**Background**

Our survey and inspection crews map long corridors and large sites where there is no runway. They need an electric fixed-wing drone that takes off and lands vertically, then flies on its wing and looks at the ground with a stabilised camera. A crew member carries it in an estate car and assembles it alone.

**Goals**

- Fly 2.1 hours at a cruise of 90 km/h.
- Take-off mass 7 kg, with up to 1 kg of payload.
- Carry our two cameras: a zoom camera 34 mm square and 64 mm long, and a thermal camera 21 mm square and 32 mm long. They must see straight down and ahead to the horizon, and turn at least 130° to each side.
- Let a crew member exchange a damaged lift rotor in the field without soldering.

**Constraints**

- Span 2.4 m and length 1.15 m at most, propellers not counted.
- For transport, no piece longer than 1.3 m. Wings and rotors go on without tools.
- Supply at 22.2 V, to suit our chargers.
- The wing must bear 4 g in flight, with its surface up to 35 K warmer than the air in full sun. Flights are in dry weather.
- No damage at a touchdown of 1.3 m/s. Usual landings are at 0.6 m/s, and the camera must then stay off the ground.
- No propeller may touch the ground, standing or landing.
- After the battery is connected, all motors must stay dead until someone arms them by hand.
- 120 aircraft a year. Making cost should stay under €9,000 without the cameras, and tooling for the whole aircraft under €20,000.

## Design

**What two hours and a vertical start ask for**

At 7 kg the aircraft weighs 69 N. Hovering on four 15-inch rotors takes an estimated 52 A, so a 25 Ah pack would hover for 25/52 = 0.48 h. A plain multirotor fails the endurance goal by a factor of four. On a wing I estimate 9 A: 2.1 h takes 18.9 Ah and three minutes of hover 2.6 Ah, together 21.5 of 25 Ah.

Tilting rotors would save the separate cruise drive, but put a moving, load-bearing joint under each tilting motor. I choose four fixed lift rotors and one nose propeller. The wing has about 0.45 m². At 25 m/s the dynamic pressure is 383 Pa, so it needs a lift coefficient of only 0.4.

**Lift rotors round the spar**

The rotors stand 376 mm from the centre line and 632 mm apart lengthwise, midway about the spar, where the centre of gravity belongs. Each hovers at 18 N and 0.38 N m. The motor gives 0.5 N m continuously and 0.8 at peak, and lifts 34 N at 8,000 rpm. All four lift nearly twice 7 kg.

The arms are canted 5° outward, which costs 316 sin 5° = 27.5 mm of yaw arm. Each motor therefore leans 5° away from the wing. That returns 376 sin 5° = 33 mm, and lifts the rear blades over the trailing edge, which their disc overlaps.

An arm is a 20 x 18 mm carbon tube. Full thrust of 36 N on a fresh battery, 221 mm from the inner end of a front arm, bends it with 8.0 N m, or about 30 MPa. Bolting the arm on would need tools and a separate plug. Instead an M26 collar draws a keyed aluminium ferrule into a socket, and three power contacts mate with it. Each station has its own key angle, so an arm fits only its own place.

**A wing that comes off at the root**

A one-piece wing would be 2.4 m long in the car. Each wing therefore slides onto a carbon joiner, 17.9 mm outside and 15 inside. At 4 g the outer wing lifts 92 N at 641 mm from the root, and the inner wing adds a little: about 65 N m, or 230 MPa on 285 mm³. Farther out, the 14 x 12 spar sees 92 x 370 = 34 N m, or 274 MPa. That is about the yield of 6061-T6 aluminium, so the spar is carbon too. A pin 101 mm behind the joiner takes torsion and a draw latch holds the wing in.

The skin is 0.5 mm ABS on foam and thin stringers. Load and sun strain it by an estimated 0.5% at the root. Over a free width of 13 mm it buckles at 3.75 (0.5/13)² = 0.55%; over 14 mm it would at 0.48%. So the root stringers leave 13 mm.

**A nose propeller longer than the legs**

The 13-inch propeller reaches 165 mm from an axis 154 mm above the ground. A blade 25 mm clear would keep only (129/165)² = 0.61 of the disc, and taller legs add mass and drag. I let the blades fold 44° aft under a rubber ring whenever the motor stands, which leaves about 23 mm. Rotation opens them. The controls enable this motor only in flight. It gives 0.5 N m at 8,500 rpm, or 445 W, against about 200 W drawn in cruise.

**Camera ball and sprung legs**

The cameras fit a ball 107 mm across, partly sunk in the belly, 14.5 mm off the ground when it looks level. Two hollow-shaft motors turn it, each with 0.05 N m continuously. A 0.25 kg ball 5 mm out of balance would ask 0.012 N m, and a brass weight trims that. A ball bearing carries the far side, and silicone mounts isolate the whole.

The front legs are one bent spring, 5 mm thick. At 1.3 m/s each foot takes 480 N, 99 mm beyond the flat: 47.5 N m, or 330 MPa beside the screw holes. 6061-T6 would yield, so the bow is 7075-T6 at 503 MPa. Its knees have an inside radius of 40 mm, so that the hard plate can be bent cold.

**Control surfaces**

The aileron is the hardest to turn. Even full dynamic pressure on its 376 x 31 mm asks 0.07 N m. One 0.4 N m servo type serves ailerons, elevator and rudder, with equal arms and horns of 14 mm.

**120 aircraft without injection moulds**

The aircraft has 37 different nylon shapes. At some €5,000 for each injection mould, they would cost nine times the tooling budget. A carbon sandwich would be lighter, but needs large moulds and days of hand work. I sinter the shells, frames and tail in PA12, which allows inner webs, ducts and undercuts, and limits each piece to the printer's size. The long wing skins are routed from ABS sheet and drawn onto the routed cores in a vacuum bag as they are bonded, without forming tools. Flat trays and plates are cut by laser, sockets and ferrules turned, motor mounts turned and milled. Tubes are stock sizes, bought cut, and some of them ground to slide into others.

Motors, controllers, servos, propellers, latches, battery and avionics are bought.

**Current and wires**

The 22.2 V pack feeds a power board under the wing through a fuse and a polarised plug. Each wing draws up to 68 A for seconds, over two 40 A contacts a pole in a root plug that mates as the wing slides home. Two lift controllers lie on a finned plate in each wing's underside, and their phase leads run inside boom and arm. Two hoses link the pitot in the left wing to a sensor in the root rib. The gimbal's leads run through its hollow shafts, with stops 5° past each range so that they can't be wound up.

**Building and servicing it**

Nose, centre and rear sections are bonded on two longerons, and the tail onto a spigot behind them. Each wing is built on its spar, the cables are laid in the core's channels, and then the skins are bonded on. Arms, tail and gimbal are built on the bench. In the field come joiner, wings, arms and battery. The belly module comes off with eight screws, and the front hatch opens by hand.

**Check against the brief**

- Span: 2,400 mm as drawn, which is the whole limit. The wing tips must be shortened by the build tolerance, still to be worked out.
- Length: met, 1,131 of 1,150 mm without propellers. A front lift blade that stops pointing forward stands about 110 mm ahead of the nose.
- Mass: missed. I estimate 7.65 kg with the cameras, and about 8.2 kg with a full 1 kg payload. This is the price of nylon in place of moulded carbon. Carbon shells would cut it, by how much has to be worked out, but need dearer tools: will you pay for those, or accept 8.2 kg plus what a larger pack adds?
- Endurance: to be tested, and probably short. At 7.65 kg the same flight takes nearly all 25 Ah. At 8.2 kg it takes about 21.5 x 8.2/7 = 25.2 Ah, so without lighter shells the pack must grow; its size has to be worked out with a reserve and the mass it adds, and must suit the balance and the front hatch, which the present pack barely passes.
- Cruise at 90 km/h: to be tested.
- Cameras: both fit, drawn 34 mm square by 64 and 21 mm square by 32. Tilt reaches straight down and pan ±150°, where 130° is asked: met. Ahead, they see the horizon through the turning propeller, and the belly hides what lies more than about 4° above it. The exposure that keeps the blades from spoiling the picture has to be worked out and tested.
- Transport: met. The longest piece is a wing with its pin, 1,140 of 1,300 mm.
- Assembly without tools: met for wings and arms, by draw latches and hand-turned collars.
- Rotor exchange: met, as a whole arm, whose three contacts plug in.
- 22.2 V: met, 6 cells x 3.7 V.
- 4 g in the sun: to be tested. The root skin's margin is only a tenth at 7 kg, and the extra mass takes part of that; a larger pack may take the rest. So the root stringers must stand closer, at a pitch to be worked out for the final mass.
- Touchdown at 1.3 m/s: to be tested. At 7 kg the bow's 330 MPa is below yield, but the peak at the edge of its screw holes can be twice that, which is above it. The bow's section there, and the tail leg, have to be worked out anew at full mass. The ball may graze the ground by about 2 mm. All three feet must be taller, by an amount to be worked out at full mass with the larger pack. At 0.6 m/s it sinks an estimated 8 of its 14.5 mm, also to be tested. Looking some 30° down, the thermal window's rim hangs about 5 mm lower, so the ball should land looking level.
- Propellers: about 23 mm clear standing; an estimated 6 mm at the hardest landing, to be tested.
- Arming: a latch on the board is off whenever a battery is connected, and a side button sets it; to be tested. The button lies only 140 mm inboard of a rotor disc. It must move to the tail cone, to be reached from behind, and the board must hold the motors off until the person has stepped back; that delay has to be worked out.
- Cost: not costed. Sintered nylon, skins without forming tools, stock tubes and one servo type serve it, but making and tooling must be costed against €9,000 and €20,000 before release.

The model that follows still has the old button, feet, bow, tail leg, wing tips, root stringers and pack. All of these hold up its release, and the pack waits for your answer on mass.

design.py (build123d, millimetres) builds the pieces and their assembly, and ends with product, the parts list, where each made piece names the folder of its shop programs. Its other words: bodies: what moves as one, the first standing still; joins: how the copies of a body hold; joints: a tree, each at 0 in the pose drawn; stops: copies that meet at the end of a range; loops: pins that close a linkage; cables: drawn only; order: each copy with the way it comes from, and how far; show: about six seconds of the product at work; bends: pressed aside as the other moves; carries: the load of its use; yearly: how many are made in a year; spec: the ratings, loads, sizes and flows of such a product; drives: what moves each axis; tools: tool points with their payload; balances: it walks, flies, swims or balances. Part 1 of 5:

FILE: design.py
import math
from bisect import bisect
from functools import cache

from build123d import *

# x runs toward the left wing tip, y aft from the spinner's point, z up from the floor.

# ---- Fuselage: y, half width, top, bottom, fullness above and below the widest line
HULL = [(33, 28, 182, 126, 2, 2), (100, 51.5, 207, 112, 2.2, 2.3), (170, 67, 223.5, 102, 2.4, 2.7), (250, 76, 233, 96.5, 2.6, 3),
        (340, 76.5, 236.5, 95.5, 2.8, 3.2), (430, 72, 236, 95.5, 3, 3.2), (520, 66, 228, 96, 3, 3.2), (610, 59, 217, 98.5, 2.8, 3),
        (720, 50, 201, 104, 2.6, 2.8), (840, 38.5, 182, 111, 2.4, 2.5), (960, 26.5, 163.5, 119.5, 2.2, 2.2), (1095, 12.5, 146.5, 129, 2, 2)]
NOSE_Y, BAY_FRONT, BAY_REAR, TAIL_Y, TAIL_END = 33, 343, 583, 925, 1103
WALL, PANEL = 1.2, 1.0
SEAM, BOND, LEAD_IN = 0.3, 0.1, 0.5  # the gap round a hatch; a glue line; the chamfer on a turned end
BAY_TOP, BAY_CORNER = 180, 20
BAY_SCREW_Y, BAY_SCREW_Z = (378, 550), 173
FRONT_HATCH = ((102, 181), (312, 218))  # the lower edge, seen from the side
REAR_HATCH = ((591, 208), (771, 180))
LEDGE, LEDGE_T = 5, 2.3
HOOK_W, HOOK_L, HOOK_ANGLE, HOOK_PLAY = 16, 5, 20, 0.2  # a hatch's tongue slants down under its catch; the rebate behind keeps it from sliding out
SCOOP_Y, SCOOP, SCOOP_DEPTH = 745, (18, 6), 1.6  # for a nail, under the rear hatch's right edge
KEEL_X, KEEL_Y, KEEL_Z, KEEL_CONE = 18, (BAY_FRONT + 7, BAY_REAR - 7), 100, (8, 9, 2.6)  # the belly module is screwed on cones at both ends
PEG_Y, PEG = (88, 330), (3, 4)  # they locate the two nose shells
HATCH_LATCH_Y, HATCH_BOLT_Z, STRIKE_Y, HATCH_SCREW_Y = 285, 229, 305.5, 758
THRUST_Z, FIREWALL_Y, FIREWALL_D = 154, 36, 52
ANTENNA_Y, ANTENNA_Z = 422, 237
LONGERON_X, LONGERON_Z, LONGERON_D, LONGERON_GRIP = 48, 188, 6, 20
FLOOR_Z, FLOOR_FRAMES, STRAP_Y = 122, (156, 320), (195, 290)
BATTERY, BATTERY_Y = (76, 190, 68), 243
BATTERY_PLUG, BATTERY_PLUG_SIZE, BATTERY_POLES = (22, 306, 207), (32, 20, 15), 7  # the plug lies in the hatch's opening
BATTERY_GRIP, BATTERY_NOSE = 30, (28, 12, 11)
# The pack drops between four stops: their span across, height over the floor, thickness, play. Under the hatch one fin keeps the pack down, and one keeps its plug in
STOP_X, STOP_H, STOP_T, STOP_PLAY, HOLD_DOWN_Y = (15, 30), 5, 3, 0.5, (152, 176)
BATTERY_Z, BATTERY_ENDS = FLOOR_Z + 2, (BATTERY_Y - BATTERY[1] / 2, BATTERY_Y + BATTERY[1] / 2)
# The cruise motor's three leads leave its base low on the left, pass the bell in a duct, and lie in a clip on the belly, under the pack's way
CRUISE_LEAD, CRUISE_LEAD_ANGLE, CRUISE_LEAD_Y, DUCT_R, DUCT_Y, DUCT, CLIP_AT = 2.4, -45, 42.3, 29.5, (51, 84), (3.2, 8), (8, 121, 115)
CHIN_Y, INLET_Y, OUTLET_Y = 62, 125, 722  # cooling air, through the belly; the first slots lie under the cruise motor
CRUISE_ESC, CRUISE_CASE, CRUISE_FINS = (0, 194, 104), (28, 56, 11), (23, 48, 9)  # its fins stand out through the belly, in the propeller's wash
BOARD, BOARD_Y, BOARD_Z, BOARD_HOLES = (72, 136), 466, 203, (62, 110)  # the power board hangs face down under the wing
BOARD_T, BOARD_CORNER = 1.6, 3
# The board's sockets and terminals, from its middle as it hangs
BRANCH_X, BRANCH_POLES, BRANCH_MOUTH = 19, 7.2, -75  # three XT60 on the front edge: left wing, cruise controller, right wing
TERMINALS = ((12, -14), (-12, -14))  # M5, for the battery's ring lugs: plus, minus
WING_PORT_Y, SIDE_PORT_Y, AUTOPILOT_PORT_X, RADIO_PORT_X, SWITCH_PORT_X = 10, 30, 8, -14, -24
TRAY, TRAY_Y, TRAY_Z, TRAY_HOLES = (58, 150), 673, 140, (48, 140)
COMPASS_AT, SWITCH_AT, WHIP_Y = (0, 815, 140), (-46, 690, 166), 978
SWITCH_D, SWITCH_L, SWITCH_SEAT = 12, 18, 2  # a sealed M12 x 0.75 button with a lit ring, sunk in the right side

# ---- Wing, in its own frame: y aft from the root's leading edge, z up from the chord plane
WING_Y, WING_Z, INCIDENCE = 320, 214, 2
ROOT_X, TIP_X = 84, 1110
ROOT_CHORD, LEAD_SWEEP, TRAIL_SWEEP = 238, 2, 3.3
# Heights above and below in percent of the chord, at 0, 1, 4, 9 ... 100 percent of it; half the trailing edge
WING_FOIL = ((0, 2.1, 4.4, 6.4, 8.1, 9.2, 9.5, 9, 7.3, 4.2, 0), (0, 1.4, 2.2, 2.6, 2.7, 2.6, 2.3, 1.85, 1.3, 0.7, 0), 0.9)
TAIL_FOIL = (*[(0, 1.4, 2.7, 3.75, 4.55, 4.95, 4.95, 4.45, 3.55, 2.1, 0)] * 2, 0.5)
# Wing tip: x, set-back of the leading edge
TIP = [(1110, 0), (1125, 2.5), (1139, 9), (1152, 19), (1163, 32), (1173, 48), (1182, 67), (1189, 86), (1195, 105), (1200, 124)]
# The stub's fillet into the fuselage: x, growth ahead, behind, above and below
STUB = [(84, 0, 0, 0, 0), (76, 0.6, 0.6, 0, 0.4), (68, 3, 3, 0.1, 2), (60, 7.5, 8, 0.3, 5), (50, 14, 19, 0.6, 8), (40, 21, 33, 0.9, 10), (28, 27, 46, 1.1, 10), (12, 28, 50, 0.2, 10)]
SKIN = 0.5
CORE = SKIN + BOND  # cores and ribs lie this far under the outer surface
ROUTED_R = 3.5  # inside corners of the skins
SPAR_Y, SPAR_Z, PIN_Y, PIN_Z, PIN_D = 74, 7.8, 175, 5.4, 8
SLEEVE_D, SLEEVE_BORE, SPAR_D, SPAR_BORE, LINER_BORE = 20, 18, 14, 12, 10  # stock tubes
JOINER_D, LINER_D, TIP_SPAR_D = (bore - 0.1 for bore in (SLEEVE_BORE, SPAR_BORE, LINER_BORE))  # bought ground to go into them
JOINER_END, BUSH_X, SLEEVE_END, SPAR_END, TIP_SPAR_X = 299.5, 300, 355, 790, (740, 990)
RIB_X, RIB_T, RIB_END = 130, 3, 0.94  # the rib that holds the rear pin's end; ribs and cores reach this share of the chord
PIN_REACH, PIN_TAPER, PIN_MOUTH = 24, (0.7, 3), 1.5  # the rear pin finds its hole by a taper and a countersink
INNER_CORE, OUTER_CORE = (133.2, 281.8, RIB_END), (400.2, 779.8, RIB_END)  # from x, to x, share of the chord
CORE_FLAT, CHANNEL, CHANNEL_DROP = 0.25, 10, 3  # behind this share of the chord a core's underside is flat; the cables' channels
# 4 g and 35 K of sunshine together strain the skin by 0.5% at the root, and by 0.35% at the ailerons. Bonded at both edges, it buckles at 0.55 to 0.95% over a free width of 13,
# at 0.48 to 0.83% over 14, and at 0.42 to 0.73% over the 15 that it has at the ailerons. Flutes lighten each core: y, width
FLUTES = {INNER_CORE: ((54, 12), (94.5, 13), (148, 13), (165, 13), (182, 13)), OUTER_CORE: ((93, 14), (148, 14), (166, 14))}
FLUTE_FLOOR = 2.5
# Stringers carry the skins where there is no core: along the aileron, and in the bays at the root and at the boom
STRINGER_T, STRINGER_Y, BAY_STRINGER_Y, ROOT_STRINGER, BOOM_STRINGER, NOSE_STRIP = 1, range(26, 160, 16), range(18, 230, 14), 4, 4.5, 3.5
HOOP = (1.6, 3)  # thickness and depth of the hoop that ends the root's stringers
PLUG_Y, PLUG_Z, PLUG_SCREWS, PLUG_FLANGE, PLUG_BODY, SOCKET_SEAT = 125, 8, 47, (53, 12.5), (41.3, 10.7), -7.2  # D-sub shell size B
PLUG_POLES = (8.1, 15)  # two power contacts to a pole
SENSOR, SENSOR_AT, SENSOR_WAY = (24, 9, 16), (24.5, 1.5), (112, -3.2)  # the airspeed sensor comes out of the root rib's face; its lead passes under the sleeve
WIRE_Y, WIRE_Z = 110, 5  # the cable way through the ribs
LATCH_X, LATCH_Y, LATCH_W, LATCH_Z = (70, 126), 40, 27, 13.5  # the recess across the root's seam
LATCH_SCREW_X, KEEPER_SCREW_X = (90.5, 116), 74.5
BOX_X = (285.5, 396.5)  # here the boom's fairing is the wing's underside
HUMP_Y, HUMP_W = 172, 27  # and here it comes through the upper skin
BOOM_BLEND, MID_RIB_X = 5, 357  # the fairing's blend into the wing; a rib between cooling plate and boom halves the stringers' span
SADDLE, SPAR_CAP = 20, 8  # a saddle holds the spar all round above the boom, and a cap ties it to the upper skin, there and across the inner core's slot
COOLER_AT, COOLER_TILT, COOLER, COOLER_T, COOLER_HOLES = (322, 121, -4.1), 2.2, 68, 1.5, 61
FINS, FIN_PITCH, FIN_SIZE = 10, 5.8, (1.2, 8)  # they stand in the air under the wing, along the flight
ESC, ESC_PITCH, ESC_SCREWS = (52, 24, 4), 25, 6 * FIN_PITCH  # two lift controllers lie on each plate
# Their sockets stand back to back, an XT60 for the supply and an MR60 for the motor, both 30 A, 60 A peak: width, height, poles, pitch
XT60, MR60 = (15.5, 8.1, 2, 7.2), (20.5, 8.1, 3, 6)
ESC_MOUTH, ESC_PLUG_L, ESC_NOSE, SIGNAL_PLUG = 16, 8, 7.5, (5, 2.6, 5)  # from the controller's middle; a plug's body and nose; the four-pole plug under the supply's
AILERON_X, AILERON_SHARE, AILERON_R = (788, 1164), 0.8, (4.7, 3.7)
KNUCKLE, AILERON_SHIFT = (148.5, 153.5), 7  # the middle hinge, from the inner end; the aileron slides so far onto its pins
FRAME_RIBS, FRAME_WEB = (780, 848, 894, 941, 992, 1045, 1099.5), 1.2  # the aileron's frame, whose fourth rib takes the knuckle's load to the spar
FRAME_X = (FRAME_RIBS[0], FRAME_RIBS[-1])
PITOT_X, PITOT_W, PITOT_L, PITOT_BACK = 767, 24, 43, 20
PITOT_BOSS, PITOT_BLEND = ((2, 5.5), (-3, 6), (-8, 5.4), (-15, 2.5)), 5  # ahead of the leading edge, radius
LENS_AT, LENS_ANGLE, LENS = (1155, 59), 42, (54, 32)

# ---- Servos and their linkages, one parallelogram for all four
SERVO, SERVO_SHAFT, SERVO_X, SERVO_LUGS = (30, 30, 10), 6, 5, 36
LUG_Z, SERVO_SCREW_Z = 0.6, -1.4
SERVO_PLUG, SERVO_PLUG_Y, SERVO_WAY = (6, 3, 5), 10, 7  # the lead is plugged into the servo's case, and its plug passes every way
PUSHROD, HORN = 62, 14
LIGHT_WAY = -PUSHROD - 17.5  # the tip light's wires pass between spar and servo

# ---- Booms and rotors
BOOM_X, BOOM_Z, CANT = 376, 202, 5
# With these hands of propeller the outward cant works against the motors' torque: they give 22 mm of yaw arm, and it takes 27.5 away.
LEAN = 5  # each motor leans away from the wing in its pod, which adds 33, and lifts the rear blades 30 clear of the wing
ROTOR_Y = (78, 710)
BOOM_Y = (322, 549)  # the ends of the boom tube
TUBE_D, TUBE_BORE, TUBE_PLUG, PLUG_L = 20, 18, 17.8, 25  # anodised plugs in a full glue line, which keeps them from the carbon
COLLAR_D, COLLAR_L, COLLAR_EDGE = 30, 31, 1.5
COLLAR_LIP, COLLAR_BORE, COLLAR_RELIEF, COLLAR_MOUTH = 8, 20.3, (26.4, 4), 7
THREAD_D, THREAD_PITCH, THREAD_L = 26, 1.5, 14.5  # M26 x 1.5, 6H/6g when anodised
THREAD_PLAY = 0.07  # the socket's thread is cut so much under size and the collar's so much over; each coat takes 0.02 back, which leaves 0.1 of play
RING, RING_GROOVE, GROOVE_D = (23, 1.8), (16, 18.6), 23.5  # an O-ring, squeezed 19% in the collar's mouth, keeps it from shaking loose
SOCKET_L, FLANGE_D, FLANGE_T, SPIGOT_D, SPIGOT_L, WAY_D, SEAT_D = 20, 23.5, 3, 18, 17, 12, 15
SPIGOT_PLAY, KEY_PLAY, KEY_GRIP, CABLE_SLOT = 0.05, 0.1, 0.03, (56, 12)
# An arm has two keys, one underneath and one at its station's angle from there. They are in their slots before the plug's pins meet the jack
KEY_AT, KEY_FOOT, KEY_CODES = 8, (5, 6), (70, 130, 200, 260)  # their feet's radii; left front, left rear, right front, right rear
KEY_SLOT = KEY_AT + 2
ARM_PLUG_L, SHROUD_L, JACK_SEAT, JACK_NOSE, KEYWAY_R = 6, 6, 26, (12.6, 0.2), 3.8  # the plug in its seat, its shroud, the jack's shoulder, its nose and the gap before it
# Plug and jack each carry three stock 3.5 bullet contacts: across the pin and across the body; the pin's, its cup's and the socket's length; their radius in the carrier
BULLET, BULLET_L, BULLET_R, BULLET_SUNK, BULLET_PLAY = (3.5, 4.5), (5.5, 5, 7.5), 3.2, 0.5, 0.05
PHASE_D, WIRE_WAYS, CONTACT_GRIP = 2, (3.4, 5), 0.02  # a 16 AWG PTFE lead; the trefoil that lines the metal bore behind the contacts; how tight a plug sits on its contacts
# A dowel from below locks and clocks each bonded plug in its tube, and the boom in its fairing: so the cant is fixed by the pieces
DOWEL_D, DOWEL_L, DOWEL_PLAY, BOOM_PIN_L, BOOM_PIN_AT, ARM_PIN_AT = 3, 6, 0.05, 8, 9, 11  # the last two from the tube's end
# Boom fairing: y, half width, top, bottom
FAIRING = [(322, 12, 214, 190), (340, 13.5, 215.5, 188.5), (375, 16, 217, 187), (430, 17, 217.5, 186.5), (490, 15.5, 216, 188), (525, 13.2, 214.8, 189.3), (549, 12, 214, 190)]
# Motor pod about the rotor's axis, its arm toward +y: z, nose, tail, half width
POD = [(-12.5, -22, 16, 11), (-11.7, -30, 22, 17.5), (-9.5, -37, 26.5, 22.8), (-5.5, -41.5, 29, 26.3), (0, -41.5, 29.5, 27.7), (6, -36.5, 28.5, 27.4), (12, -30.5, 26.5, 26.1), (17.5, -24.8, 24.8, 24.8)]
# The pod's neck: y, half width, top, bottom
NECK = [(6, 24.5, 16.5, -11.4), (20, 20.5, 15, -11.7), (32, 15.5, 12.9, -11.7), (44, 12.4, 11.6, -11.4), (54, 11.3, 11.1, -11.1), (64, 10.9, 10.9, -10.9)]
BELL_D, BELL_RIM, BELL_TOP, MOTOR_BASE, SPOKES = 46, 17, 23, -4.5, 18
MOTOR_CIRCLE, PROP_SCREWS, PIVOT_R = 25, 12, 24  # four M3 on a 25 circle; two M3 at 12
MOUNT_D, MOUNT_NOSE, MOUNT_TAPER, MOUNT_NECK, MOUNT_SHOULDER, MOUNT_UNDER = 30, -15, 14, 20, 27, -8
MOUNT_PLUG, MOUNT_BORE, MOUNT_BORE_END, MOUNT_HOLES = 20, 12, 24, (9, 3.4)
# The motor's leads leave its base on the arm's side, flat on the seat and 4.4 under the bell, and a slot in a guide holds them there: their height and pitch; the slot, its length, the bore behind
MOTOR_LEADS, GUIDE_SLOT, GUIDE_MOUTH, GUIDE_BORE = (-3.4, 2.1), (7, 2.6), 4, 8
FLAT_ENDS, POD_SCREW_Y, POD_SCREW_Z = (24.3, 18), 11, -10.7  # where the spade's upper and lower flats end, and the cover's screw, about the motor
# Blades: radius, leading edge ahead of the pitch axis, chord, angle, thickness in percent
LIFT_BLADE = ((32, 5, 10, 2, 30), (42, 8, 19, 11, 17), (53, 10.5, 31, 19, 10), (63, 11, 35, 20, 8), (85, 9.5, 30, 19, 8), (110, 7.5, 24.5, 17, 8), (140, 5, 19, 15, 8), (168, 3, 14, 14, 9), (190.5, 1, 10.5, 13, 10))
NOSE_BLADE = ((24, 3, 6, 40, 55), (34, 6, 12, 45, 30), (46, 13, 25, 43, 14), (62, 17, 32, 38, 10), (85, 16, 31, 30, 9), (110, 13, 26, 25, 9), (140, 8.5, 18, 21, 9), (165, 4.5, 11, 18, 10))
# Spinner, z forward from its back: radius, z
SPINNER = ((25.2, 6), (17.5, 17), (3.5, 32))
BACKPLATE_D, SPINNER_L, SPINNER_SLOT, SPINNER_POCKET, SHAFT_D = 56, 32, (17, 19), (32, 11), 6
BACKPLATE_SPIGOT, SPINNER_HOLES = (31.9, 2), ((5, 29), (2.8, 25), (13, 6))  # the screw's head, its shank and the nut: diameter, floor
BACKPLATE_VENT, BACKPLATE_VENTS = 7, ((20, 2, 0), (11, 4, 45))  # radius, count, angle: the spinner's slot flings the motor's air out through them
# The nose blades fold aft on a yoke: its pins' place, its width and thickness, a blade's root and pin. An M6 nut clamps yoke and backplate on the shaft's shoulder, and a set screw bears on a flat
HUB_Z, HUB_REACH, HUB, BLADE_ROOT, BLADE_PIN, SHAFT_END = 14.5, 19, (14, 7), (8, 6.6), 3, 24
NOSE_PROP_ANGLE, NOSE_PROP_RAKE, FOLD = 3, 3.5, 44
# A rubber ring lies round the yoke's boss and pulls on a heel behind each pin: the boss, half the heel's thickness, its length, the ring's place behind the pins and its cord
HUB_BOSS, HEEL, HEEL_L, RING_AFT, RING_CORD = 8.8, 1.5, 7, 5, 2
BACKPLATE_NOTCH = (10, 13, 2.5)  # room for heel and folded root: width, from this radius, floor

# ---- Tail
STAB_Z, STAB_TRAIL = 180, 1131
# Tailplane: x, leading edge
STAB = [(9.5, 959), (50, 970), (100, 983.5), (150, 997), (190, 1008), (220, 1018), (240, 1031), (253, 1049), (261, 1073), (265, 1096), (267, 1112)]
STAB_TUBE_Y, STAB_TUBE_END, STAB_RIB_X, STAB_WIRE_Y = 1062, 200, 105, 1022
TONGUE, TONGUE_Y, TONGUE_SCREW = (70, 10, 6), 995, (29, -4.3)  # each tailplane slides over it, and a screw from below holds it there
ELEVATOR_Y, ELEVATOR_X, ELEVATOR_R, ELEVATOR_ROD, ELEVATOR_HORN = 1103, (3.5, 198.5), 3.3, 3, 26
# Fin: z, leading edge, trailing edge, thickness factor
FIN = [(140, 930, 1099, 1.3), (156, 934, 1095, 1.3), (170, 944, 1096, 1.22), (190, 956, 1098.5, 1.2), (220, 971.5, 1102, 1.2), (250, 986.5, 1106, 1.2), (280, 1001.5, 1109.5, 1.2),
       (300, 1012.5, 1112, 1.2), (314, 1024, 1114, 1.15), (323, 1037, 1115, 1.05), (328, 1053, 1115.6, 0.85), (330.5, 1075, 1116, 0.5)]
RUDDER_Z, RUDDER_Y, RUDDER_RAKE, RUDDER_R, RUDDER_GAP = (194, 321), 1063, 8.5, (4.6, 3.3), 1.2
HINGE_PIN, HINGE_PLAY, HINGE_LAND = 2, 0.05, 12  # the bore next to each horn is reamed, so that the surface has no free play
RUDDER_GROOVE, RUDDER_SEAT = 3, 7  # between its two short bores the rudder's pin lies in an open groove; the pin's seat under the rudder
FIN_BLEND = 6

# The bow is a 7075-T6 spring that takes the touchdown, and keeps the camera ball off the ground in all but the hardest.
LEG_Y, BOW_Z, BOW_KNEE, LEG_ANGLE, LEG_T, LEG_W, LEG_REACH = 250, 104, 44, 52.5, 5, (23, 9), 124
LEG_BEND = 8 * LEG_T  # the knees' inside radius, wide enough to bend the hard plate cold, across its grain
BOW_W = 39  # the bow is this wide in its seat, and narrows through each knee as the moment falls
# Two M4 pass through bow and seat into a tapped plate that bridges both shells. Their heads bear on the flat between the knees
LEG_SCREWS, LEG_HOLE, LEG_PLATE, SEAT_L, SEAT_T, SEAT_WEB = 36, 4.5, (92, 14), 67, 5.5, 2.5
FOOT_X, FOOT = 122, (15, 34, 4)
TAIL_LEG = [(1013, 136), (1013, 117), (1032, 88), (1047, 73), (1057, 49), (1074, 3), (1090, 3), (1077, 41), (1048, 107), (1047, 136)]
TAIL_LEG_T, TAIL_FOOT_Y, TAIL_LEG_EYE = 3, 1082, (1034, 110, 3)
# The raked tail leg levers on its socket, and a frame at each end takes that into the cone's sides: the socket's reach past the leg; a frame's thickness, and its height over the leg
TAIL_SOCKET_END, TAIL_FRAME_T, TAIL_FRAME_RISE = 6, 3, 6

# ---- Gimbal, about the ball's centre
BALL_Y, BALL_Z, BALL_R, BALL_HALF, BALL_SPLIT = 432, 68, 53.5, 30, -14
WINDOWS = ((11, -47, 33, 30), (-32, -32, 25, 19))  # daylight and thermal: z, y, glass, lens barrel
WINDOW_RIMS = ((2.5, 0.5, 2.5), (4.7, 2.8, 8.5))  # how far each rim stands round its glass, its growth toward the ball, and the flare of the scoop ahead of it
BELLY_OPENING = (112, 118, 16)
CHEEK, BRIDGE = (31, 34), (57.5, 61)
GIMBAL_MOTOR, ROTOR_CIRCLE, STATOR_CIRCLE, HOLLOW_D, BUSH_D = (35, 15), 12, 16, 6, 8
BRACKET_Z, BRACKET_T = (28, 42), 1.5
BEARING_SEAT, BEARING_W = 26.02, 5  # set with retaining compound
AXLE_D, AXLE_HEAD, AXLE_L, AXLE_BORE = 17, (19.8, 2), 12, 12  # 6803 bearing
AXLE_SEAT = AXLE_D + 0.01  # m5, pressed into the inner ring
BALL_SCREWS, CAP_SCREWS = ((0, 38), (20, -30), (-20, -30)), (77, 40)  # from behind; from above
CAP_WALL, CAP_HOOK_Z, CAP_DROP = 1.2, -28, 2.5
# End stops lie 5 degrees past the ranges, so that the leads can't be wound up: a screw's head in the plate meets a post on the yoke, and a dowel in the ball runs in a slot
STOP_R, PAN_STOP, TILT_STOPS, STOP_PLACE, STOP_HEAD, STOP_PIN = 22, 155, (-35, 95), 45, 5.5, (8, 4.5)
WEIGHT, WEIGHT_AT = (20, 15), (32, 5)  # brass, behind the cameras: it balances the ball about the tilt axis
DAMPER_SQUARE, DAMPER_L, PLATE_T = 50, 10, 2  # four M3 on a 50 square
PAYLOAD_TRAY, PAYLOAD_HOLES = (126, 80), (118, 64)
PLATE_Z = BALL_Z + BRIDGE[1] + GIMBAL_MOTOR[1]
PAYLOAD_Z = PLATE_Z + PLATE_T + DAMPER_L

PILOT, BIG_PILOT = 1.75, 2.3  # for 2.2 and 2.9 tapping screws
CUT, KEEP = Mode.SUBTRACT, Mode.INTERSECT
BASE, TOP = (Align.CENTER, Align.CENTER, Align.MIN), (Align.CENTER, Align.CENTER, Align.MAX)
SIDES = (1, -1)  # left, right


# ======================================================================== Outer forms
def sin(degrees):
    return math.sin(math.radians(degrees))


def cos(degrees):
    return math.cos(math.radians(degrees))


def tan(degrees):
    return math.tan(math.radians(degrees))


def faired(rows, at):
    """The row at `at` on natural cubic splines through the rows."""
    t = [r[0] for r in rows]
    h = [b - a for a, b in zip(t, t[1:])]
    k, out = min(max(bisect(t, at) - 1, 0), len(h) - 1), [at]
    for v in list(zip(*rows))[1:]:
        c, d, bend = [0], [0], [0] * len(t)
        for i in range(1, len(h)):
            pivot = 2 * (h[i - 1] + h[i]) - h[i - 1] * c[-1]
            c.append(h[i] / pivot)
            d.append((6 * ((v[i + 1] - v[i]) / h[i] - (v[i] - v[i - 1]) / h[i - 1]) - h[i - 1] * d[-1]) / pivot)
        for i in range(len(h) - 1, 0, -1):
            bend[i] = d[i] - c[i] * bend[i + 1]
        b = (at - t[k]) / h[k]
        out.append((1 - b) * v[k] + b * v[k + 1] + (((1 - b) ** 3 - 1 + b) * bend[k] + (b ** 3 - b) * bend[k + 1]) * h[k] ** 2 / 6)
    return out


def steps(a, b, count):
    return [a + (b - a) * k / count for k in range(count + 1)]


def even(rows, count, pace=1.0):
    """Rows at even steps along their outline, as a loft needs them; `pace` weighs the second column against the first."""
    run = [0]
    for a, b in zip(rows, rows[1:]):
        run.append(run[-1] + math.hypot(b[0] - a[0], pace * (b[1] - a[1])))
    return [faired([(s, *row) for s, row in zip(run, rows)], at)[1:] for at in steps(0, run[-1], count)]


def oval(place, half, top, bottom, above=2, below=2, mid=None, count=20):
    """A closed section; `place` lays (across, up) in space. Fullness 2 is an ellipse, 3 is boxy."""
    mid, points = (top + bottom) / 2 if mid is None else mid, []
    for angle in steps(-90, 270, count)[:-1]:
        n, high = (above, top - mid) if sin(angle) > 0 else (below, mid - bottom)
        r = (abs(cos(angle)) ** n + abs(sin(angle)) ** n) ** (-1 / n)
        points.append(Vector(*place(half * r * cos(angle), mid + high * r * sin(angle))))
    return Wire([Edge.make_spline(points, periodic=True, parameters=list(range(count + 1)))])


def hull_row(y, inset=0):
    row, ahead = faired(HULL, y), faired(HULL, y + 1)
    return [v + inward * inset * math.hypot(1, w - v) for v, w, inward in zip(row[1:], ahead[1:], (-1, -1, 1, 0, 0))]


def hull_z(x, y, side=1, inset=0):
    """Height of the fuselage's back (side 1) or belly (side -1)."""
    half, top, bottom, above, below = hull_row(y, inset)
    n = above if side > 0 else below
    return (top + bottom) / 2 + side * (top - bottom) / 2 * (1 - abs(x / half) ** n) ** (1 / n)


def hull_x(y, z, inset=0):
    half, top, bottom, above, below = hull_row(y, inset)
    rise = (2 * z - top - bottom) / (top - bottom)
    n = above if rise > 0 else below
    return half * (1 - abs(rise) ** n) ** (1 / n)


@cache
def hull(y0, y1, inset=0):
    return Solid.make_loft([oval(lambda x, z: (x, y, z), *hull_row(y, inset)) for y in steps(y0, y1, max(round((y1 - y0) / 45), 2))])


def foil_point(foil, u, chord, inset=0, fat=1, grow=(0, 0)):
    """A point (along, up) of an aerofoil; u runs from -1 under the trailing edge round the nose to 1 above it."""
    upper, lower, tail = foil
    rows = [(k / 10, upper[k] if k > 0 else -lower[-k]) for k in range(-10, 11)]
    swell = lambda w: grow[w < 0] * math.copysign(math.sin(math.pi * abs(w) ** 1.2) ** 0.8 if abs(w) < 1 else 0, w)
    on = lambda w: Vector(chord * w * w, faired(rows, w)[1] * chord * fat / 100 + tail * w * abs(w) + swell(w))
    along = (on(u + 0.001) - on(u - 0.001)).normalized()
    point = on(u) + Vector(along.Y, -along.X) * inset
    return point.X, point.Y


def foil_wire(place, foil, nose, chord, inset=0, end=1, count=20, **shape):
    """An aerofoil section, cut off square at the share `end` of its chord."""
    spots = [foil_point(foil, u, chord, inset, **shape) for u in steps(-math.sqrt(end), math.sqrt(end), count)]
    points = [Vector(*place(nose + a, b)) for a, b in spots]
    return Wire([Edge.make_spline(points, parameters=list(range(count + 1))), Edge.make_line(points[-1], points[0])])


def lead(x):
    return (x - ROOT_X) * tan(LEAD_SWEEP)


def trail(x):
    return ROOT_CHORD - (x - ROOT_X) * tan(TRAIL_SWEEP)


def wing_z(x, y, side=1):
    """Height of the wing's upper (1) or lower (-1) surface over the chord plane."""
    chord = trail(x) - lead(x)
    return foil_point(WING_FOIL, side * math.sqrt((y - lead(x)) / chord), chord)[1]


def wing_wire(x, inset=0, end=1):
    return foil_wire(lambda y, z: (x, y, z), WING_FOIL, lead(x), trail(x) - lead(x), inset, end)


@cache
def wing(x0, x1, inset=0, end=1):
    return Solid.make_loft([wing_wire(x, inset, end) for x in (x0, x1)], True)


@cache
def wing_tip(inset=0, rows=len(TIP), end=1):
    return Solid.make_loft([foil_wire(lambda y, z: (x, y, z), WING_FOIL, lead(x) + back, trail(x) - lead(x) - back, inset, end) for x, back in even(TIP[:rows], 10, 0.6)])


@cache
def stub(side, inset=0):
    wires = []
    for k, (x, ahead, behind, above, below) in enumerate(even(STUB, 9, 0)):
        x -= 2 * inset * (1 - k / 9)
        wires.append(foil_wire(lambda y, z: (side * x, y, z), WING_FOIL, -ahead, ROOT_CHORD + ahead + behind, inset, 0.88 if inset else 1,
                               fat=ROOT_CHORD / (ROOT_CHORD + ahead + behind), grow=(above, below)))
    return WING * Solid.make_loft(wires)


def stab_wire(x, nose, inset=0, end=1):
    return foil_wire(lambda y, z: (x, y, STAB_Z + z), TAIL_FOIL, nose, STAB_TRAIL - nose, inset, end)


@cache
def stab(inset=0, rows=len(STAB), end=1):
    return Solid.make_loft([stab_wire(x, nose, inset, end) for x, nose in even(STAB[:rows], 2 * rows - 4, 0.8)])


@cache
def fin(inset=0, rows=len(FIN), end=1):
    return Solid.make_loft([foil_wire(lambda y, x: (x, y, z), TAIL_FOIL, nose + inset / 2, tail - nose - inset / 2, inset, end, fat=fat) for z, nose, tail, fat in even(FIN[:rows], 18, 0.6)])


@cache
def fairing(inset=0):
    return Solid.make_loft([oval(lambda x, z: (BOOM_X + x, y, z), half - inset, top - inset, bottom + inset, count=12) for y, half, top, bottom in even(FAIRING, 9, 0)])


@cache
def pod(inset=0):
    rows = [(z + inset * (1 - k / 3) * (k < 3), nose + inset * 1.3, tail - inset, half - inset) for k, (z, nose, tail, half) in enumerate(POD)]
    return Solid.make_loft([oval(lambda x, y: (x, y, z), half, tail, nose, 2, 2 - 0.2 * (-nose - half) / 14, 0, 16) for z, nose, tail, half in even(rows, 11)])


@cache
def neck(inset=0, rows=len(NECK)):
    return Solid.make_loft([oval(lambda x, z: (x, y, z), half - inset, top - inset, bottom + inset, mid=0, count=12) for y, half, top, bottom in even(NECK[:rows], 6, 0)])


@cache
def blade(rows, hand):
    """A blade along +x that lifts toward +z; hand 1 turns anticlockwise."""
    wires = []
    for r, ahead, chord, angle, thick in even(rows, 15, 0):
        place = lambda a, b: (r, hand * (-a * cos(angle) - b * sin(angle)), -a * sin(angle) + b * cos(angle))
        wires.append(foil_wire(place, (*TAIL_FOIL[:2], 0.25), -ahead, chord, count=10, fat=thick / 10))
    return Solid.make_loft(wires)


# ======================================================================== Features
def block(x, y, z, mode=Mode.ADD):
    """A box between two values on each axis."""
    with Locations((sum(x) / 2, sum(y) / 2, sum(z) / 2)):
        Box(*(abs(b - a) for a, b in (x, y, z)), mode=mode)


def post(a, b, d, mode=Mode.ADD):
    """A round boss, or with CUT a bore, from a to b."""
    axis = Vector(b) - Vector(a)
    with Locations(Plane(a, z_dir=axis)):
        Cylinder(d / 2, axis.length, align=BASE, mode=mode)


def turned(*outline):
    """A half section (radius, z), to be revolved about z."""
    with BuildSketch(Plane.XZ) as section:
        Polygon(*outline, align=None)
    return section.sketch


def side_prism(points, radius, grow=0):
    """An outline seen from the side, run right through the fuselage."""
    with BuildPart() as prism:
        with BuildSketch(Plane.YZ) as outline:
            Polygon(*points, align=None)
            fillet(outline.vertices(), radius)
            if grow:
                offset(amount=grow)
        extrude(amount=120, both=True)
    return prism.part


def upright(outline, z0, z1):
    """A plan outline raised from z0 to z1."""
    return Part([Solid.extrude(face.moved(Pos(0, 0, z0)), (0, 0, z1 - z0)) for face in outline.faces()])


def mirrored(piece):
    with BuildPart() as p:
        add(piece.mirror(Plane.YZ), clean=False)
    return p.part


# ======================================================================== Frames that pieces share
def aim(at, z, x=None):
    return Plane(at, x_dir=x, z_dir=z).location


def spot(frame, *point):
    return (frame * Pos(*point)).position


def way(frame, *direction):
    return spot(frame, *direction) - frame.position


def corners(size):
    return [(a * size[0] / 2, b * size[1] / 2) for a in SIDES for b in SIDES]


def hinge_point(x):
    y = lead(x) + AILERON_SHARE * (trail(x) - lead(x))
    return Vector(x, y, (wing_z(x, y) + wing_z(x, y, -1)) / 2)


def aileron_frame(side=1):
    """In the wing: x along the hinge toward the left, from the aileron's inner end; y aft."""
    a, b = (Vector(side * p.X, p.Y, p.Z) for p in map(hinge_point, AILERON_X))
    along = (b - a) * side
    return aim(a, along.cross(Vector(0, 1, 0)), along)


def arm_frame(side, rear):
    """A pod's frame: y along its arm toward the wing, z canted outward."""
    return Pos(side * BOOM_X, ROTOR_Y[rear], BOOM_Z) * Rot(0, side * CANT, 0) * Rot(0, 0, 180 * rear)


def arm_reach(rear):
    """From the motor's shaft to the face of the boom's socket."""
    return abs(ROTOR_Y[rear] - BOOM_Y[rear]) - SOCKET_L


def boom_pin_frame(side, rear):
    """On the boom's axis, z along the dowel that holds a socket."""
    return arm_frame(side, rear) * aim((0, arm_reach(rear) + SOCKET_L + BOOM_PIN_AT, 0), (0, 0, -1))


def servo_frame(out, aft):
    """In a linkage's frame (x the hinge, y aft, horn toward -z): the servo lies toward out along x and toward aft along y."""
    return Pos(0, -PUSHROD, 0) * Rot(0, 180 * (out < 0), 0) * Rot(180 * (aft < 0), 0, 0)


def cover_frame(out, aft):
    return Pos(out * (SERVO_X + SERVO[0] / 2), aft * (SERVO[1] / 2 - SERVO_SHAFT) - PUSHROD, 0)


def keel_frame(side, y):
    """Under the head of a keel screw, z outward."""
    return aim((side * KEEL_X, y, KEEL_Z), (0, 0, -1), (1, 0, 0))


def back_frame(y):
    """On the fuselage's back at y, z square to the skin."""
    return aim((0, y, hull_z(0, y)), (0, hull_z(0, y - 1) - hull_z(0, y + 1), 2), (1, 0, 0))


def hook_frame(edge):
    """On the catch under a hatch's front ledge, y the way that the tongue comes out."""
    return back_frame(edge[0][0] + LEDGE) * Pos(0, -0.8, -LEDGE_T - 0.5) * Rot(HOOK_ANGLE, 0, 0)


def bay_frame(side, y):
    """Under the head of a belly module's screw, z outward."""
    return aim((side * round(hull_x(y, BAY_SCREW_Z) - 2.5), y, BAY_SCREW_Z), (side, 0, 0), (0, 1, 0))


WING = Location((0, WING_Y, WING_Z), (-INCIDENCE, 0, 0))
AILERON_L = (hinge_point(AILERON_X[1]) - hinge_point(AILERON_X[0])).length
AILERON_HORN = 22  # from the inner end
ELEVATOR = Pos(0, ELEVATOR_Y, STAB_Z)
RUDDER = aim((0, RUDDER_Y, RUDDER_Z[0]), (1, 0, 0), (0, -sin(RUDDER_RAKE), -cos(RUDDER_RAKE)))  # x down the hinge
LEANING = Pos(0, 0, BELL_RIM) * Rot(LEAN, 0, 0) * Pos(0, 0, -BELL_RIM)  # a lift motor in its arm's frame
RUDDER_L = (RUDDER_Z[1] - RUDDER_Z[0]) / cos(RUDDER_RAKE)
ELEVATOR_LINK, RUDDER_LINK = ELEVATOR * Pos(-ELEVATOR_HORN, 0, 0), RUDDER * Pos(-8, 0, 0)
COOLER_FRAME = Pos(*COOLER_AT) * Rot(COOLER_TILT, 0, 0)
LENS_FRAME = Pos(*LENS_AT, 2.4) * Rot(0, 0, LENS_ANGLE)
NOSE = Pos(0, SPINNER_L, THRUST_Z) * Rot(90, 0, 0)  # z forward along the cruise motor's shaft
CRUISE_LEADS = NOSE * Rot(0, 0, CRUISE_LEAD_ANGLE)  # x the way that they leave the motor
LEAD_DUCT, LEAD_CLIP = CRUISE_LEADS * Pos(DUCT_R, 0, SPINNER_L - sum(DUCT_Y) / 2), aim(CLIP_AT, (0, -1, 0), (0, 0, -1))
BLADE_PIVOT = Pos(HUB_REACH, 0, HUB_Z)  # in the propeller's frame; a blade folds about y
SEAT_Z = BOW_Z + LEG_T / 2 + SEAT_T
BALL = Pos(0, BALL_Y, BALL_Z)
SWITCH = aim(SWITCH_AT, (-1, 0, 0), (0, 1, 0))
HATCH_LATCH = Pos(0, HATCH_LATCH_Y, HATCH_BOLT_Z)
HATCH_SCREW = Pos(0, HATCH_SCREW_Y, round(hull_z(0, HATCH_SCREW_Y) - 2.5))
WHIP = Pos(0, WHIP_Y, round(hull_z(0, WHIP_Y, -1) - 5))


# ======================================================================== Fuselage
@cache
def hatch_prism(edge, grow=0):
    return side_prism([*edge, (edge[1][0], 300), (edge[0][0], 300)], 10, grow)


@cache
def bay_prism(grow=0):
    return side_prism([(BAY_FRONT - 0.5, 0), (BAY_REAR + 0.5, 0), (BAY_REAR + 0.5, BAY_TOP), (BAY_FRONT - 0.5, BAY_TOP)], BAY_CORNER, grow)


@cache
def hatch_room(y0, y1, edge):
    """The room inside a section whose wall is doubled round a hatch."""
    with BuildPart() as room:
        add(hull(y0 - 1, y1 + 1, WALL))
        add(hatch_prism(edge, 4), mode=CUT)
        add(hull(y0 - 2, y1 + 12, LEDGE_T))
        with Locations(hook_frame(edge)):  # the tongue's catch
            block((-HOOK_W / 2 - 1, HOOK_W / 2 + 1), (-HOOK_L - 1, 1), (0, 8), CUT)
    return room.part


@cache
def hatch_opening(y0, y1, edge):
    """The rebate that a hatch lies in, and the opening inside its ledge."""
    with BuildPart() as opening:
        add(hatch_prism(edge))
        add(hull(y0, y1, PANEL + BOND), mode=CUT)
        add(hatch_prism(edge, -LEDGE))
    return opening.part


def bulkhead(y, windows):
    """A web across the fuselage with windows (x, z, width, height) for air and cables."""
    with BuildPart() as web:
        with BuildSketch(Plane.XZ.offset(-y[0])):
            with Locations((0, 165)):
                Rectangle(200, 170)
            for x, z, width, height in windows:
                with Locations((x, z)):
                    RectangleRounded(width, height, 5, mode=CUT)
        extrude(amount=y[0] - y[1])
    return web.part


FRONT_WINDOWS = [(-13, 210, 30, 32), (BATTERY_PLUG[0], BATTERY_PLUG[2], 28, 12), (-58, 150, 20, 44), (58, 150, 20, 44), (0, 112, 22, 14), (0, 152, 60, 44)]
REAR_WINDOWS = [(0, 198, 60, 22), (0, 142, 80, 56)]


def vents(y, columns=2, rows=5):
    """Slots through the belly."""
    with BuildSketch() as slots:
        with Locations((0, y)), GridLocations(20, 8, columns, rows):
            SlotOverall(16, 3.5)
    return upright(slots.sketch, 95, hull_z(0, y, -1) + 11)


def keel_lugs(y, wall):
    """Two lugs that reach from a bulkhead into the bay, each with a cone and a hole for an insert."""
    small, big, high = KEEL_CONE
    with BuildPart() as p:
        for side in SIDES:
            block((side * KEEL_X - 5.5, side * KEEL_X + 5.5), (y + math.copysign(5.5, y - wall), wall), (KEEL_Z + 1.6 + high, KEEL_Z + 10))
            with Locations(keel_frame(side, y) * Pos(0, 0, -1.6)):
                Cone(big / 2, small / 2, high, align=TOP)
                Cylinder(2, 10, align=TOP, mode=CUT)
    return p.part


def lead_duct(length):
    """A duct along z for three leads side by side, on a web toward +x. They are pushed in one by one, through the slit in its side."""
    deep, wide = (size / 2 for size in DUCT)
    with BuildPart() as p:
        with BuildSketch():
            RectangleRounded(2 * deep + 2, 2 * wide + 2, 1.5)
            with Locations((deep, 0)):
                Rectangle(16, WALL, align=(Align.MIN, Align.CENTER))
            RectangleRounded(*DUCT, 0.8, mode=CUT)
            with Locations((0, wide)):
                Rectangle(CRUISE_LEAD - 0.3, 4, mode=CUT)
        extrude(amount=length / 2, both=True)
    return p.part


def battery_stops():
    """Two pads at each end of the pack. The front ones stand on the belly, and a gusset ties each to the floor's frame; the rear ones lean on the bulkhead."""
    front, rear, top = BATTERY_ENDS[0] - STOP_PLAY, BATTERY_ENDS[1] + STOP_PLAY, BATTERY_Z + STOP_H
    with BuildPart() as p:
        block(STOP_X, (front - STOP_T, front), (90, top))
        block(STOP_X, (rear, BAY_FRONT), (FLOOR_Z - 3, top))
        with BuildSketch(Plane.YZ.offset(sum(STOP_X) / 2)):
            Polygon((front - 26, 90), (FLOOR_FRAMES[0], 90), (FLOOR_FRAMES[0], FLOOR_Z), (front, FLOOR_Z), (front, top), (front - STOP_T, top), (front - 26, 106), align=None)
        extrude(amount=1, both=True)
        mirror(about=Plane.YZ)
    return p.part


PEGS = [(y, hull_z(0, y, face) - 4 * face) for y in PEG_Y for face in SIDES]

@cache
def nose_section():
    (plug_x, plug_y, plug_z), (plug_w, _, plug_h), channel = BATTERY_PLUG, BATTERY_PLUG_SIZE, BOW_W / 2 + 0.3
    with BuildPart() as keel:  # the flange that the two shells are glued by
        block((-1, 1), (CHIN_Y + 18, BAY_FRONT), (90, 125))
        add(hull(70, BAY_FRONT + 5, 3.5), mode=CUT)
    with BuildPart() as frames:
        block((-40, 40), (NOSE_Y - 3, FIREWALL_Y + 6), (110, 200))
        add(bulkhead((BAY_FRONT - 1.5, BAY_FRONT + 14), FRONT_WINDOWS))
        for y in FLOOR_FRAMES:
            block((-80, 80), (y - 0.8, y + 0.8), (90, FLOOR_Z))
            with BuildSketch(Plane.XZ.offset(-y)):
                with Locations((0, 113)):
                    SlotOverall(32, 12)
            extrude(amount=1, both=True, mode=CUT)
        block((-80, 80), (LEG_Y - channel - 1, LEG_Y + channel + 1), (90, BOW_Z + LEG_T / 2 + 2))  # the legs' seat
        block((-LEG_PLATE[0] / 2 - 1, LEG_PLATE[0] / 2 + 1), (LEG_Y - LEG_PLATE[1] / 2 - 2, LEG_Y + LEG_PLATE[1] / 2 + 2), (90, SEAT_Z))
        block((-SEAT_L / 2, SEAT_L / 2), (LEG_Y - channel - 1, LEG_Y + channel + 1), (90, SEAT_Z))
        for side in SIDES:
            web = (LEG_Y + side * channel, LEG_Y + side * (channel + SEAT_WEB))
            block((-80, 80), web, (90, FLOOR_Z))
            for end in SIDES:  # beside the floor the webs rise to the shell's sides
                block((end * (BATTERY[0] / 2 + 4.5), end * 80), web, (90, FLOOR_Z + 7))
            post((side * LONGERON_X, BAY_FRONT - LONGERON_GRIP - 2, LONGERON_Z), (side * LONGERON_X, BAY_FRONT, LONGERON_Z), 10)
            block((side * LONGERON_X, side * 90), (BAY_FRONT - LONGERON_GRIP, BAY_FRONT), (LONGERON_Z - 0.8, LONGERON_Z + 0.8))
            block((side * (KEEL_X - 0.8), side * (KEEL_X + 0.8)), (LEG_Y + channel + 1, BAY_FRONT), (90, FLOOR_Z - 4))  # from the legs to the keel lugs
        add([battery_stops(), LEAD_DUCT * lead_duct(DUCT_Y[1] - DUCT_Y[0]), LEAD_CLIP * lead_duct(4)])
        with Locations(CRUISE_ESC):  # the ledge round the controller's fins
            Box(CRUISE_CASE[0] + 3, CRUISE_CASE[1] + 3, 14, align=TOP)
        block((plug_x - plug_w / 2 - 1.7, plug_x + plug_w / 2 + 1.7), (plug_y + 2, BAY_FRONT), (plug_z - plug_h / 2 - 1.7, plug_z + plug_h / 2 + 1.7))
        block((plug_x - 0.8, plug_x + 0.8), (plug_y + 10, BAY_FRONT), (plug_z, 240))
        for y, z in PEGS:
            post((-PEG[1] - 1, y, z), (PEG[1] + 1, y, z), PEG[0] + 4)
    with BuildPart() as room:
        add(hatch_room(NOSE_Y, BAY_FRONT, FRONT_HATCH))
        add(frames, mode=CUT)
        add(keel, mode=CUT)
    with BuildPart() as holes:
        post((0, NOSE_Y - 1, THRUST_Z), (0, FIREWALL_Y, THRUST_Z), FIREWALL_D - 6)
        post((0, FIREWALL_Y, THRUST_Z), (0, FIREWALL_Y + 7, THRUST_Z), FIREWALL_D + 0.4)
        block((-70, 70), (LEG_Y - channel, LEG_Y + channel), (85, BOW_Z + LEG_T / 2))  # the leg bow's channel
        for side in SIDES:
            post((side * LEG_SCREWS / 2, LEG_Y, BOW_Z), (side * LEG_SCREWS / 2, LEG_Y, SEAT_Z + 1), LEG_HOLE)
            post((side * LONGERON_X, BAY_FRONT - LONGERON_GRIP - 0.5, LONGERON_Z), (side * LONGERON_X, BAY_FRONT + 1, LONGERON_Z), LONGERON_D + 0.2)
        with Locations((plug_x, plug_y + BATTERY_PLUG_SIZE[1] / 2, plug_z)):
            Box(plug_w + 0.3, BATTERY_PLUG_SIZE[1], plug_h + 0.3)
        with BuildSketch(Plane.XZ.offset(-plug_y)):  # the socket's shoulder, and its leads' way
            with Locations((plug_x, plug_z)):
                RectangleRounded(28, 12, 5)
        extrude(amount=plug_y - BAY_FRONT - 1)
        add([vents(CHIN_Y, 1, 4), vents(INLET_Y)])
        with Locations(CRUISE_ESC):
            Box(CRUISE_CASE[0] + 0.6, CRUISE_CASE[1] + 0.6, 6, align=BASE)
            Box(CRUISE_FINS[0] + 1, CRUISE_FINS[1] + 1, 14, align=TOP)
        block((-2.5, 2.5), (STRIKE_Y - 4, FRONT_HATCH[1][0] - 0.1), (HATCH_BOLT_Z - 3, 240))  # the hatch bolt drops in here
    with BuildPart() as p:
        add(hull(NOSE_Y, BAY_FRONT))
        add([stub(side) for side in SIDES])
        split(bisect_by=Plane.XZ.offset(-BAY_FRONT))
        add(room, mode=CUT)
        add(hatch_opening(NOSE_Y, BAY_FRONT, FRONT_HATCH), mode=CUT)
        for side in SIDES:  # lugs for the latch's strike
            block((side * 6.5, side * 12), (STRIKE_Y - 2.5, STRIKE_Y), (HATCH_BOLT_Z - 5, hull_z(12, STRIKE_Y) - 1.5))
            block((side * 6.5, side * 12), (STRIKE_Y - 1, STRIKE_Y + 3), (HATCH_BOLT_Z + 3.7, hull_z(12, STRIKE_Y) - 1.5))
        add(keel_lugs(KEEL_Y[0], BAY_FRONT - 0.5))
        add(holes, mode=CUT)
    return p.part


def nose_shell(keep):
    with BuildPart() as p:
        add(nose_section(), clean=False)
        split(bisect_by=Plane.YZ, keep=keep)
        with Locations(*[aim((0, y, z), (-1, 0, 0)) for y, z in PEGS]):
            if keep == Keep.TOP:
                Cone(PEG[0] / 2, PEG[0] / 2 - 0.3, PEG[1], align=BASE)
            else:
                Cylinder(PEG[0] / 2 + 0.1, PEG[1] + 2, align=BASE, mode=CUT)
    return p.part


def make_left_nose_shell():
    return nose_shell(Keep.TOP)


def make_right_nose_shell():
    return nose_shell(Keep.BOTTOM)


def latch_recess(grow=0):
    """The wing latch's recess in plan, in the left wing's frame."""
    with BuildSketch() as outline:
        with Locations(((LATCH_X[0] + LATCH_X[1]) / 2, LATCH_Y)):
            Rectangle(LATCH_X[1] - LATCH_X[0] + 2 * grow, LATCH_W + 2 * grow)
        inner, outer = outline.vertices().group_by(Axis.X)
        fillet(outer, 12 + grow)
        fillet(outline.vertices().group_by(Axis.X)[0], 3 + grow)
    return outline.sketch


def plug_window(x, size, mode=Mode.ADD):
    """Room for a root connector's flange or body, with 0.5 each way to set it by."""
    block(x, (PLUG_Y - size[0] / 2 - 0.5, PLUG_Y + size[0] / 2 + 0.5), (PLUG_Z - size[1] / 2 - 0.5, PLUG_Z + size[1] / 2 + 0.5), mode)


def make_centre_section():
    with BuildPart() as root:  # in the left wing's frame
        post((56, SPAR_Y, SPAR_Z), (ROOT_X, SPAR_Y, SPAR_Z), SLEEVE_D + 4)
        block((0, ROOT_X), (SPAR_Y - 1, SPAR_Y + 1), (SPAR_Z - 13, 40))
        post((58, PIN_Y, PIN_Z), (ROOT_X, PIN_Y, PIN_Z), PIN_D + 5)
        block((0, ROOT_X), (PIN_Y - 0.7, PIN_Y + 0.7), (PIN_Z - 4, 40))
        block((69, ROOT_X), (PLUG_Y - PLUG_FLANGE[0] / 2 - 2, PLUG_Y + PLUG_FLANGE[0] / 2 + 2), (PLUG_Z - 8.2, PLUG_Z + 16))
        add(upright(latch_recess(1.5), LATCH_Z - 1.5, 40))
        post((KEEPER_SCREW_X, LATCH_Y, LATCH_Z - 8), (KEEPER_SCREW_X, LATCH_Y, LATCH_Z), 6)
    with BuildPart() as root_holes:
        post((-1, SPAR_Y, SPAR_Z), (ROOT_X + 1, SPAR_Y, SPAR_Z), SLEEVE_D + 0.2)
        post((56, PIN_Y, PIN_Z), (ROOT_X + 1, PIN_Y, PIN_Z), PIN_D + 0.3)
        with Locations(aim((ROOT_X - PIN_MOUTH, PIN_Y, PIN_Z), (1, 0, 0))):
            Cone(PIN_D / 2 + 0.15, PIN_D / 2 + 0.15 + 2 * PIN_MOUTH, 2 * PIN_MOUTH, align=BASE)
        post((14, PIN_Y - 1, PIN_Z + 3), (14, PIN_Y + 1, PIN_Z + 3), 9)
        plug_window((ROOT_X + SOCKET_SEAT, ROOT_X + 1), PLUG_FLANGE)
        plug_window((66, ROOT_X), PLUG_BODY)
        for end in SIDES:
            post((68, PLUG_Y + end * PLUG_SCREWS / 2, PLUG_Z), (77, PLUG_Y + end * PLUG_SCREWS / 2, PLUG_Z), PILOT)
        add(upright(latch_recess(), LATCH_Z, 40))
        post((KEEPER_SCREW_X, LATCH_Y, LATCH_Z - 9), (KEEPER_SCREW_X, LATCH_Y, LATCH_Z + 1), PILOT)
    with BuildPart() as frames:
        add([WING * root.part, WING * root.part.mirror(Plane.YZ)])
        add(bulkhead((BAY_FRONT - 3, BAY_FRONT + 2), FRONT_WINDOWS))
        add(bulkhead((BAY_REAR - 2, BAY_REAR + 3), REAR_WINDOWS))
        post((0, ANTENNA_Y, ANTENNA_Z - 4), (0, ANTENNA_Y, ANTENNA_Z + 5), 20)
        for x, y in corners(BOARD_HOLES):
            post((x, BOARD_Y + y, BOARD_Z), (x, BOARD_Y + y, 245), 7)
        for side in SIDES:
            block((side * LONGERON_X, side * 90), (BAY_FRONT, BAY_REAR), (BAY_TOP - 2, BAY_TOP + 1.2))  # sill
            for y in (BAY_FRONT + 5, BOARD_Y, BAY_REAR - 5):
                block((side * (LONGERON_X - 5), side * (LONGERON_X + 5)), (y - 4, y + 4), (BAY_TOP - 2, LONGERON_Z + 5))
    with BuildPart() as room:
        add(hull(BAY_FRONT - 1, BAY_REAR + 1, WALL))
        add([stub(side, WALL) for side in SIDES])
        add(frames, mode=CUT)
    with BuildPart() as holes:
        add([WING * root_holes.part, WING * root_holes.part.mirror(Plane.YZ)])
        post((0, ANTENNA_Y, ANTENNA_Z - 6), (0, ANTENNA_Y, ANTENNA_Z + 1), 6.5)  # SMA
        for x, y in corners(BOARD_HOLES):
            post((x, BOARD_Y + y, BOARD_Z - 1), (x, BOARD_Y + y, BOARD_Z + 10), BIG_PILOT)
        for side in SIDES:
            post((side * LONGERON_X, BAY_FRONT - 1, LONGERON_Z), (side * LONGERON_X, BAY_REAR + 1, LONGERON_Z), LONGERON_D + 0.2)
    with BuildPart() as p:
        add(hull(BAY_FRONT, BAY_REAR))
        add([stub(side) for side in SIDES])
        block((-100, 100), (BAY_FRONT, BAY_REAR), (BAY_TOP - 12, 300), KEEP)
        add(room, mode=CUT)
        add(bay_prism(), mode=CUT)
        post((0, ANTENNA_Y, ANTENNA_Z - 1.5), (0, ANTENNA_Y, ANTENNA_Z), 26.5)  # the antenna's flat
        with Locations(*[bay_frame(side, y) for side in SIDES for y in BAY_SCREW_Y]):  # lugs for the belly module
            with Locations((0, 0, -1.6)):
                Box(11, 2 * (BAY_TOP + 0.6 - BAY_SCREW_Z), 7, align=TOP)
            Cylinder(2, 10, align=TOP, mode=CUT)
        add(holes, mode=CUT)
    return p.part


def make_belly_module():
    """It is the keel across the bay: two cones at each end take the pull and the push, and a screw holds each of them home."""
    keels, (small, big, high) = [keel_frame(side, y) for side in SIDES for y in KEEL_Y], KEEL_CONE
    with BuildPart() as frames:
        for y in ((BAY_FRONT - 2, BAY_FRONT + 1.5), (BAY_REAR - 1.5, BAY_REAR + 2)):
            add(bulkhead(y, [(0, 150, 2 * hull_row(y[0])[0] - 24, 84)]))
        for side in SIDES:
            block((side * 55, side * 90), (BALL_Y - PAYLOAD_TRAY[1] / 2, BALL_Y + PAYLOAD_TRAY[1] / 2), (PAYLOAD_Z - 1.5, PAYLOAD_Z))
        for x, y in corners(PAYLOAD_HOLES):
            block((x - math.copysign(3.5, x), x * 1.5), (BALL_Y + y - 3.5, BALL_Y + y + 3.5), (PAYLOAD_Z - 9, PAYLOAD_Z))
        with Locations(*[bay_frame(side, y) * Pos(0, 0, -1.5) for side in SIDES for y in BAY_SCREW_Y]):
            Box(16, 16, 8, align=BASE)
        with Locations(*[place * Pos(0, 0, -1.4 - high) for place in keels]):
            Box(14, 15, 12, align=BASE)
    with BuildPart() as room:
        add(hull(BAY_FRONT - 1, BAY_REAR + 1, PANEL))
        add(frames, mode=CUT)
    with BuildPart() as holes:
        with BuildSketch(Plane((0, BALL_Y, 80))):
            RectangleRounded(*BELLY_OPENING)
        extrude(amount=45)
        for x, y in corners(PAYLOAD_HOLES):
            post((x, BALL_Y + y, PAYLOAD_Z - 10), (x, BALL_Y + y, PAYLOAD_Z + 1), BIG_PILOT)
        with Locations(*[bay_frame(side, y) for side in SIDES for y in BAY_SCREW_Y]):
            Box(11, 10, 6, align=BASE)
            Cylinder(1.7, 6)
        with Locations(*keels):
            Cylinder(3.2, 8, align=BASE)
            Cylinder(1.7, 6)
            with Locations((0, 0, -1.6)):
                Cone(big / 2 + 0.05, small / 2 + 0.05, high, align=TOP)
            with Locations((0, 0, -1.4 - high)):
                Box(12, 16, 12, align=TOP)
    with BuildPart() as p:
        add(hull(BAY_FRONT + SEAM, BAY_REAR - SEAM))
        add(bay_prism(-SEAM), mode=KEEP)
        add(room, mode=CUT)
        add(holes, mode=CUT)
    return p.part
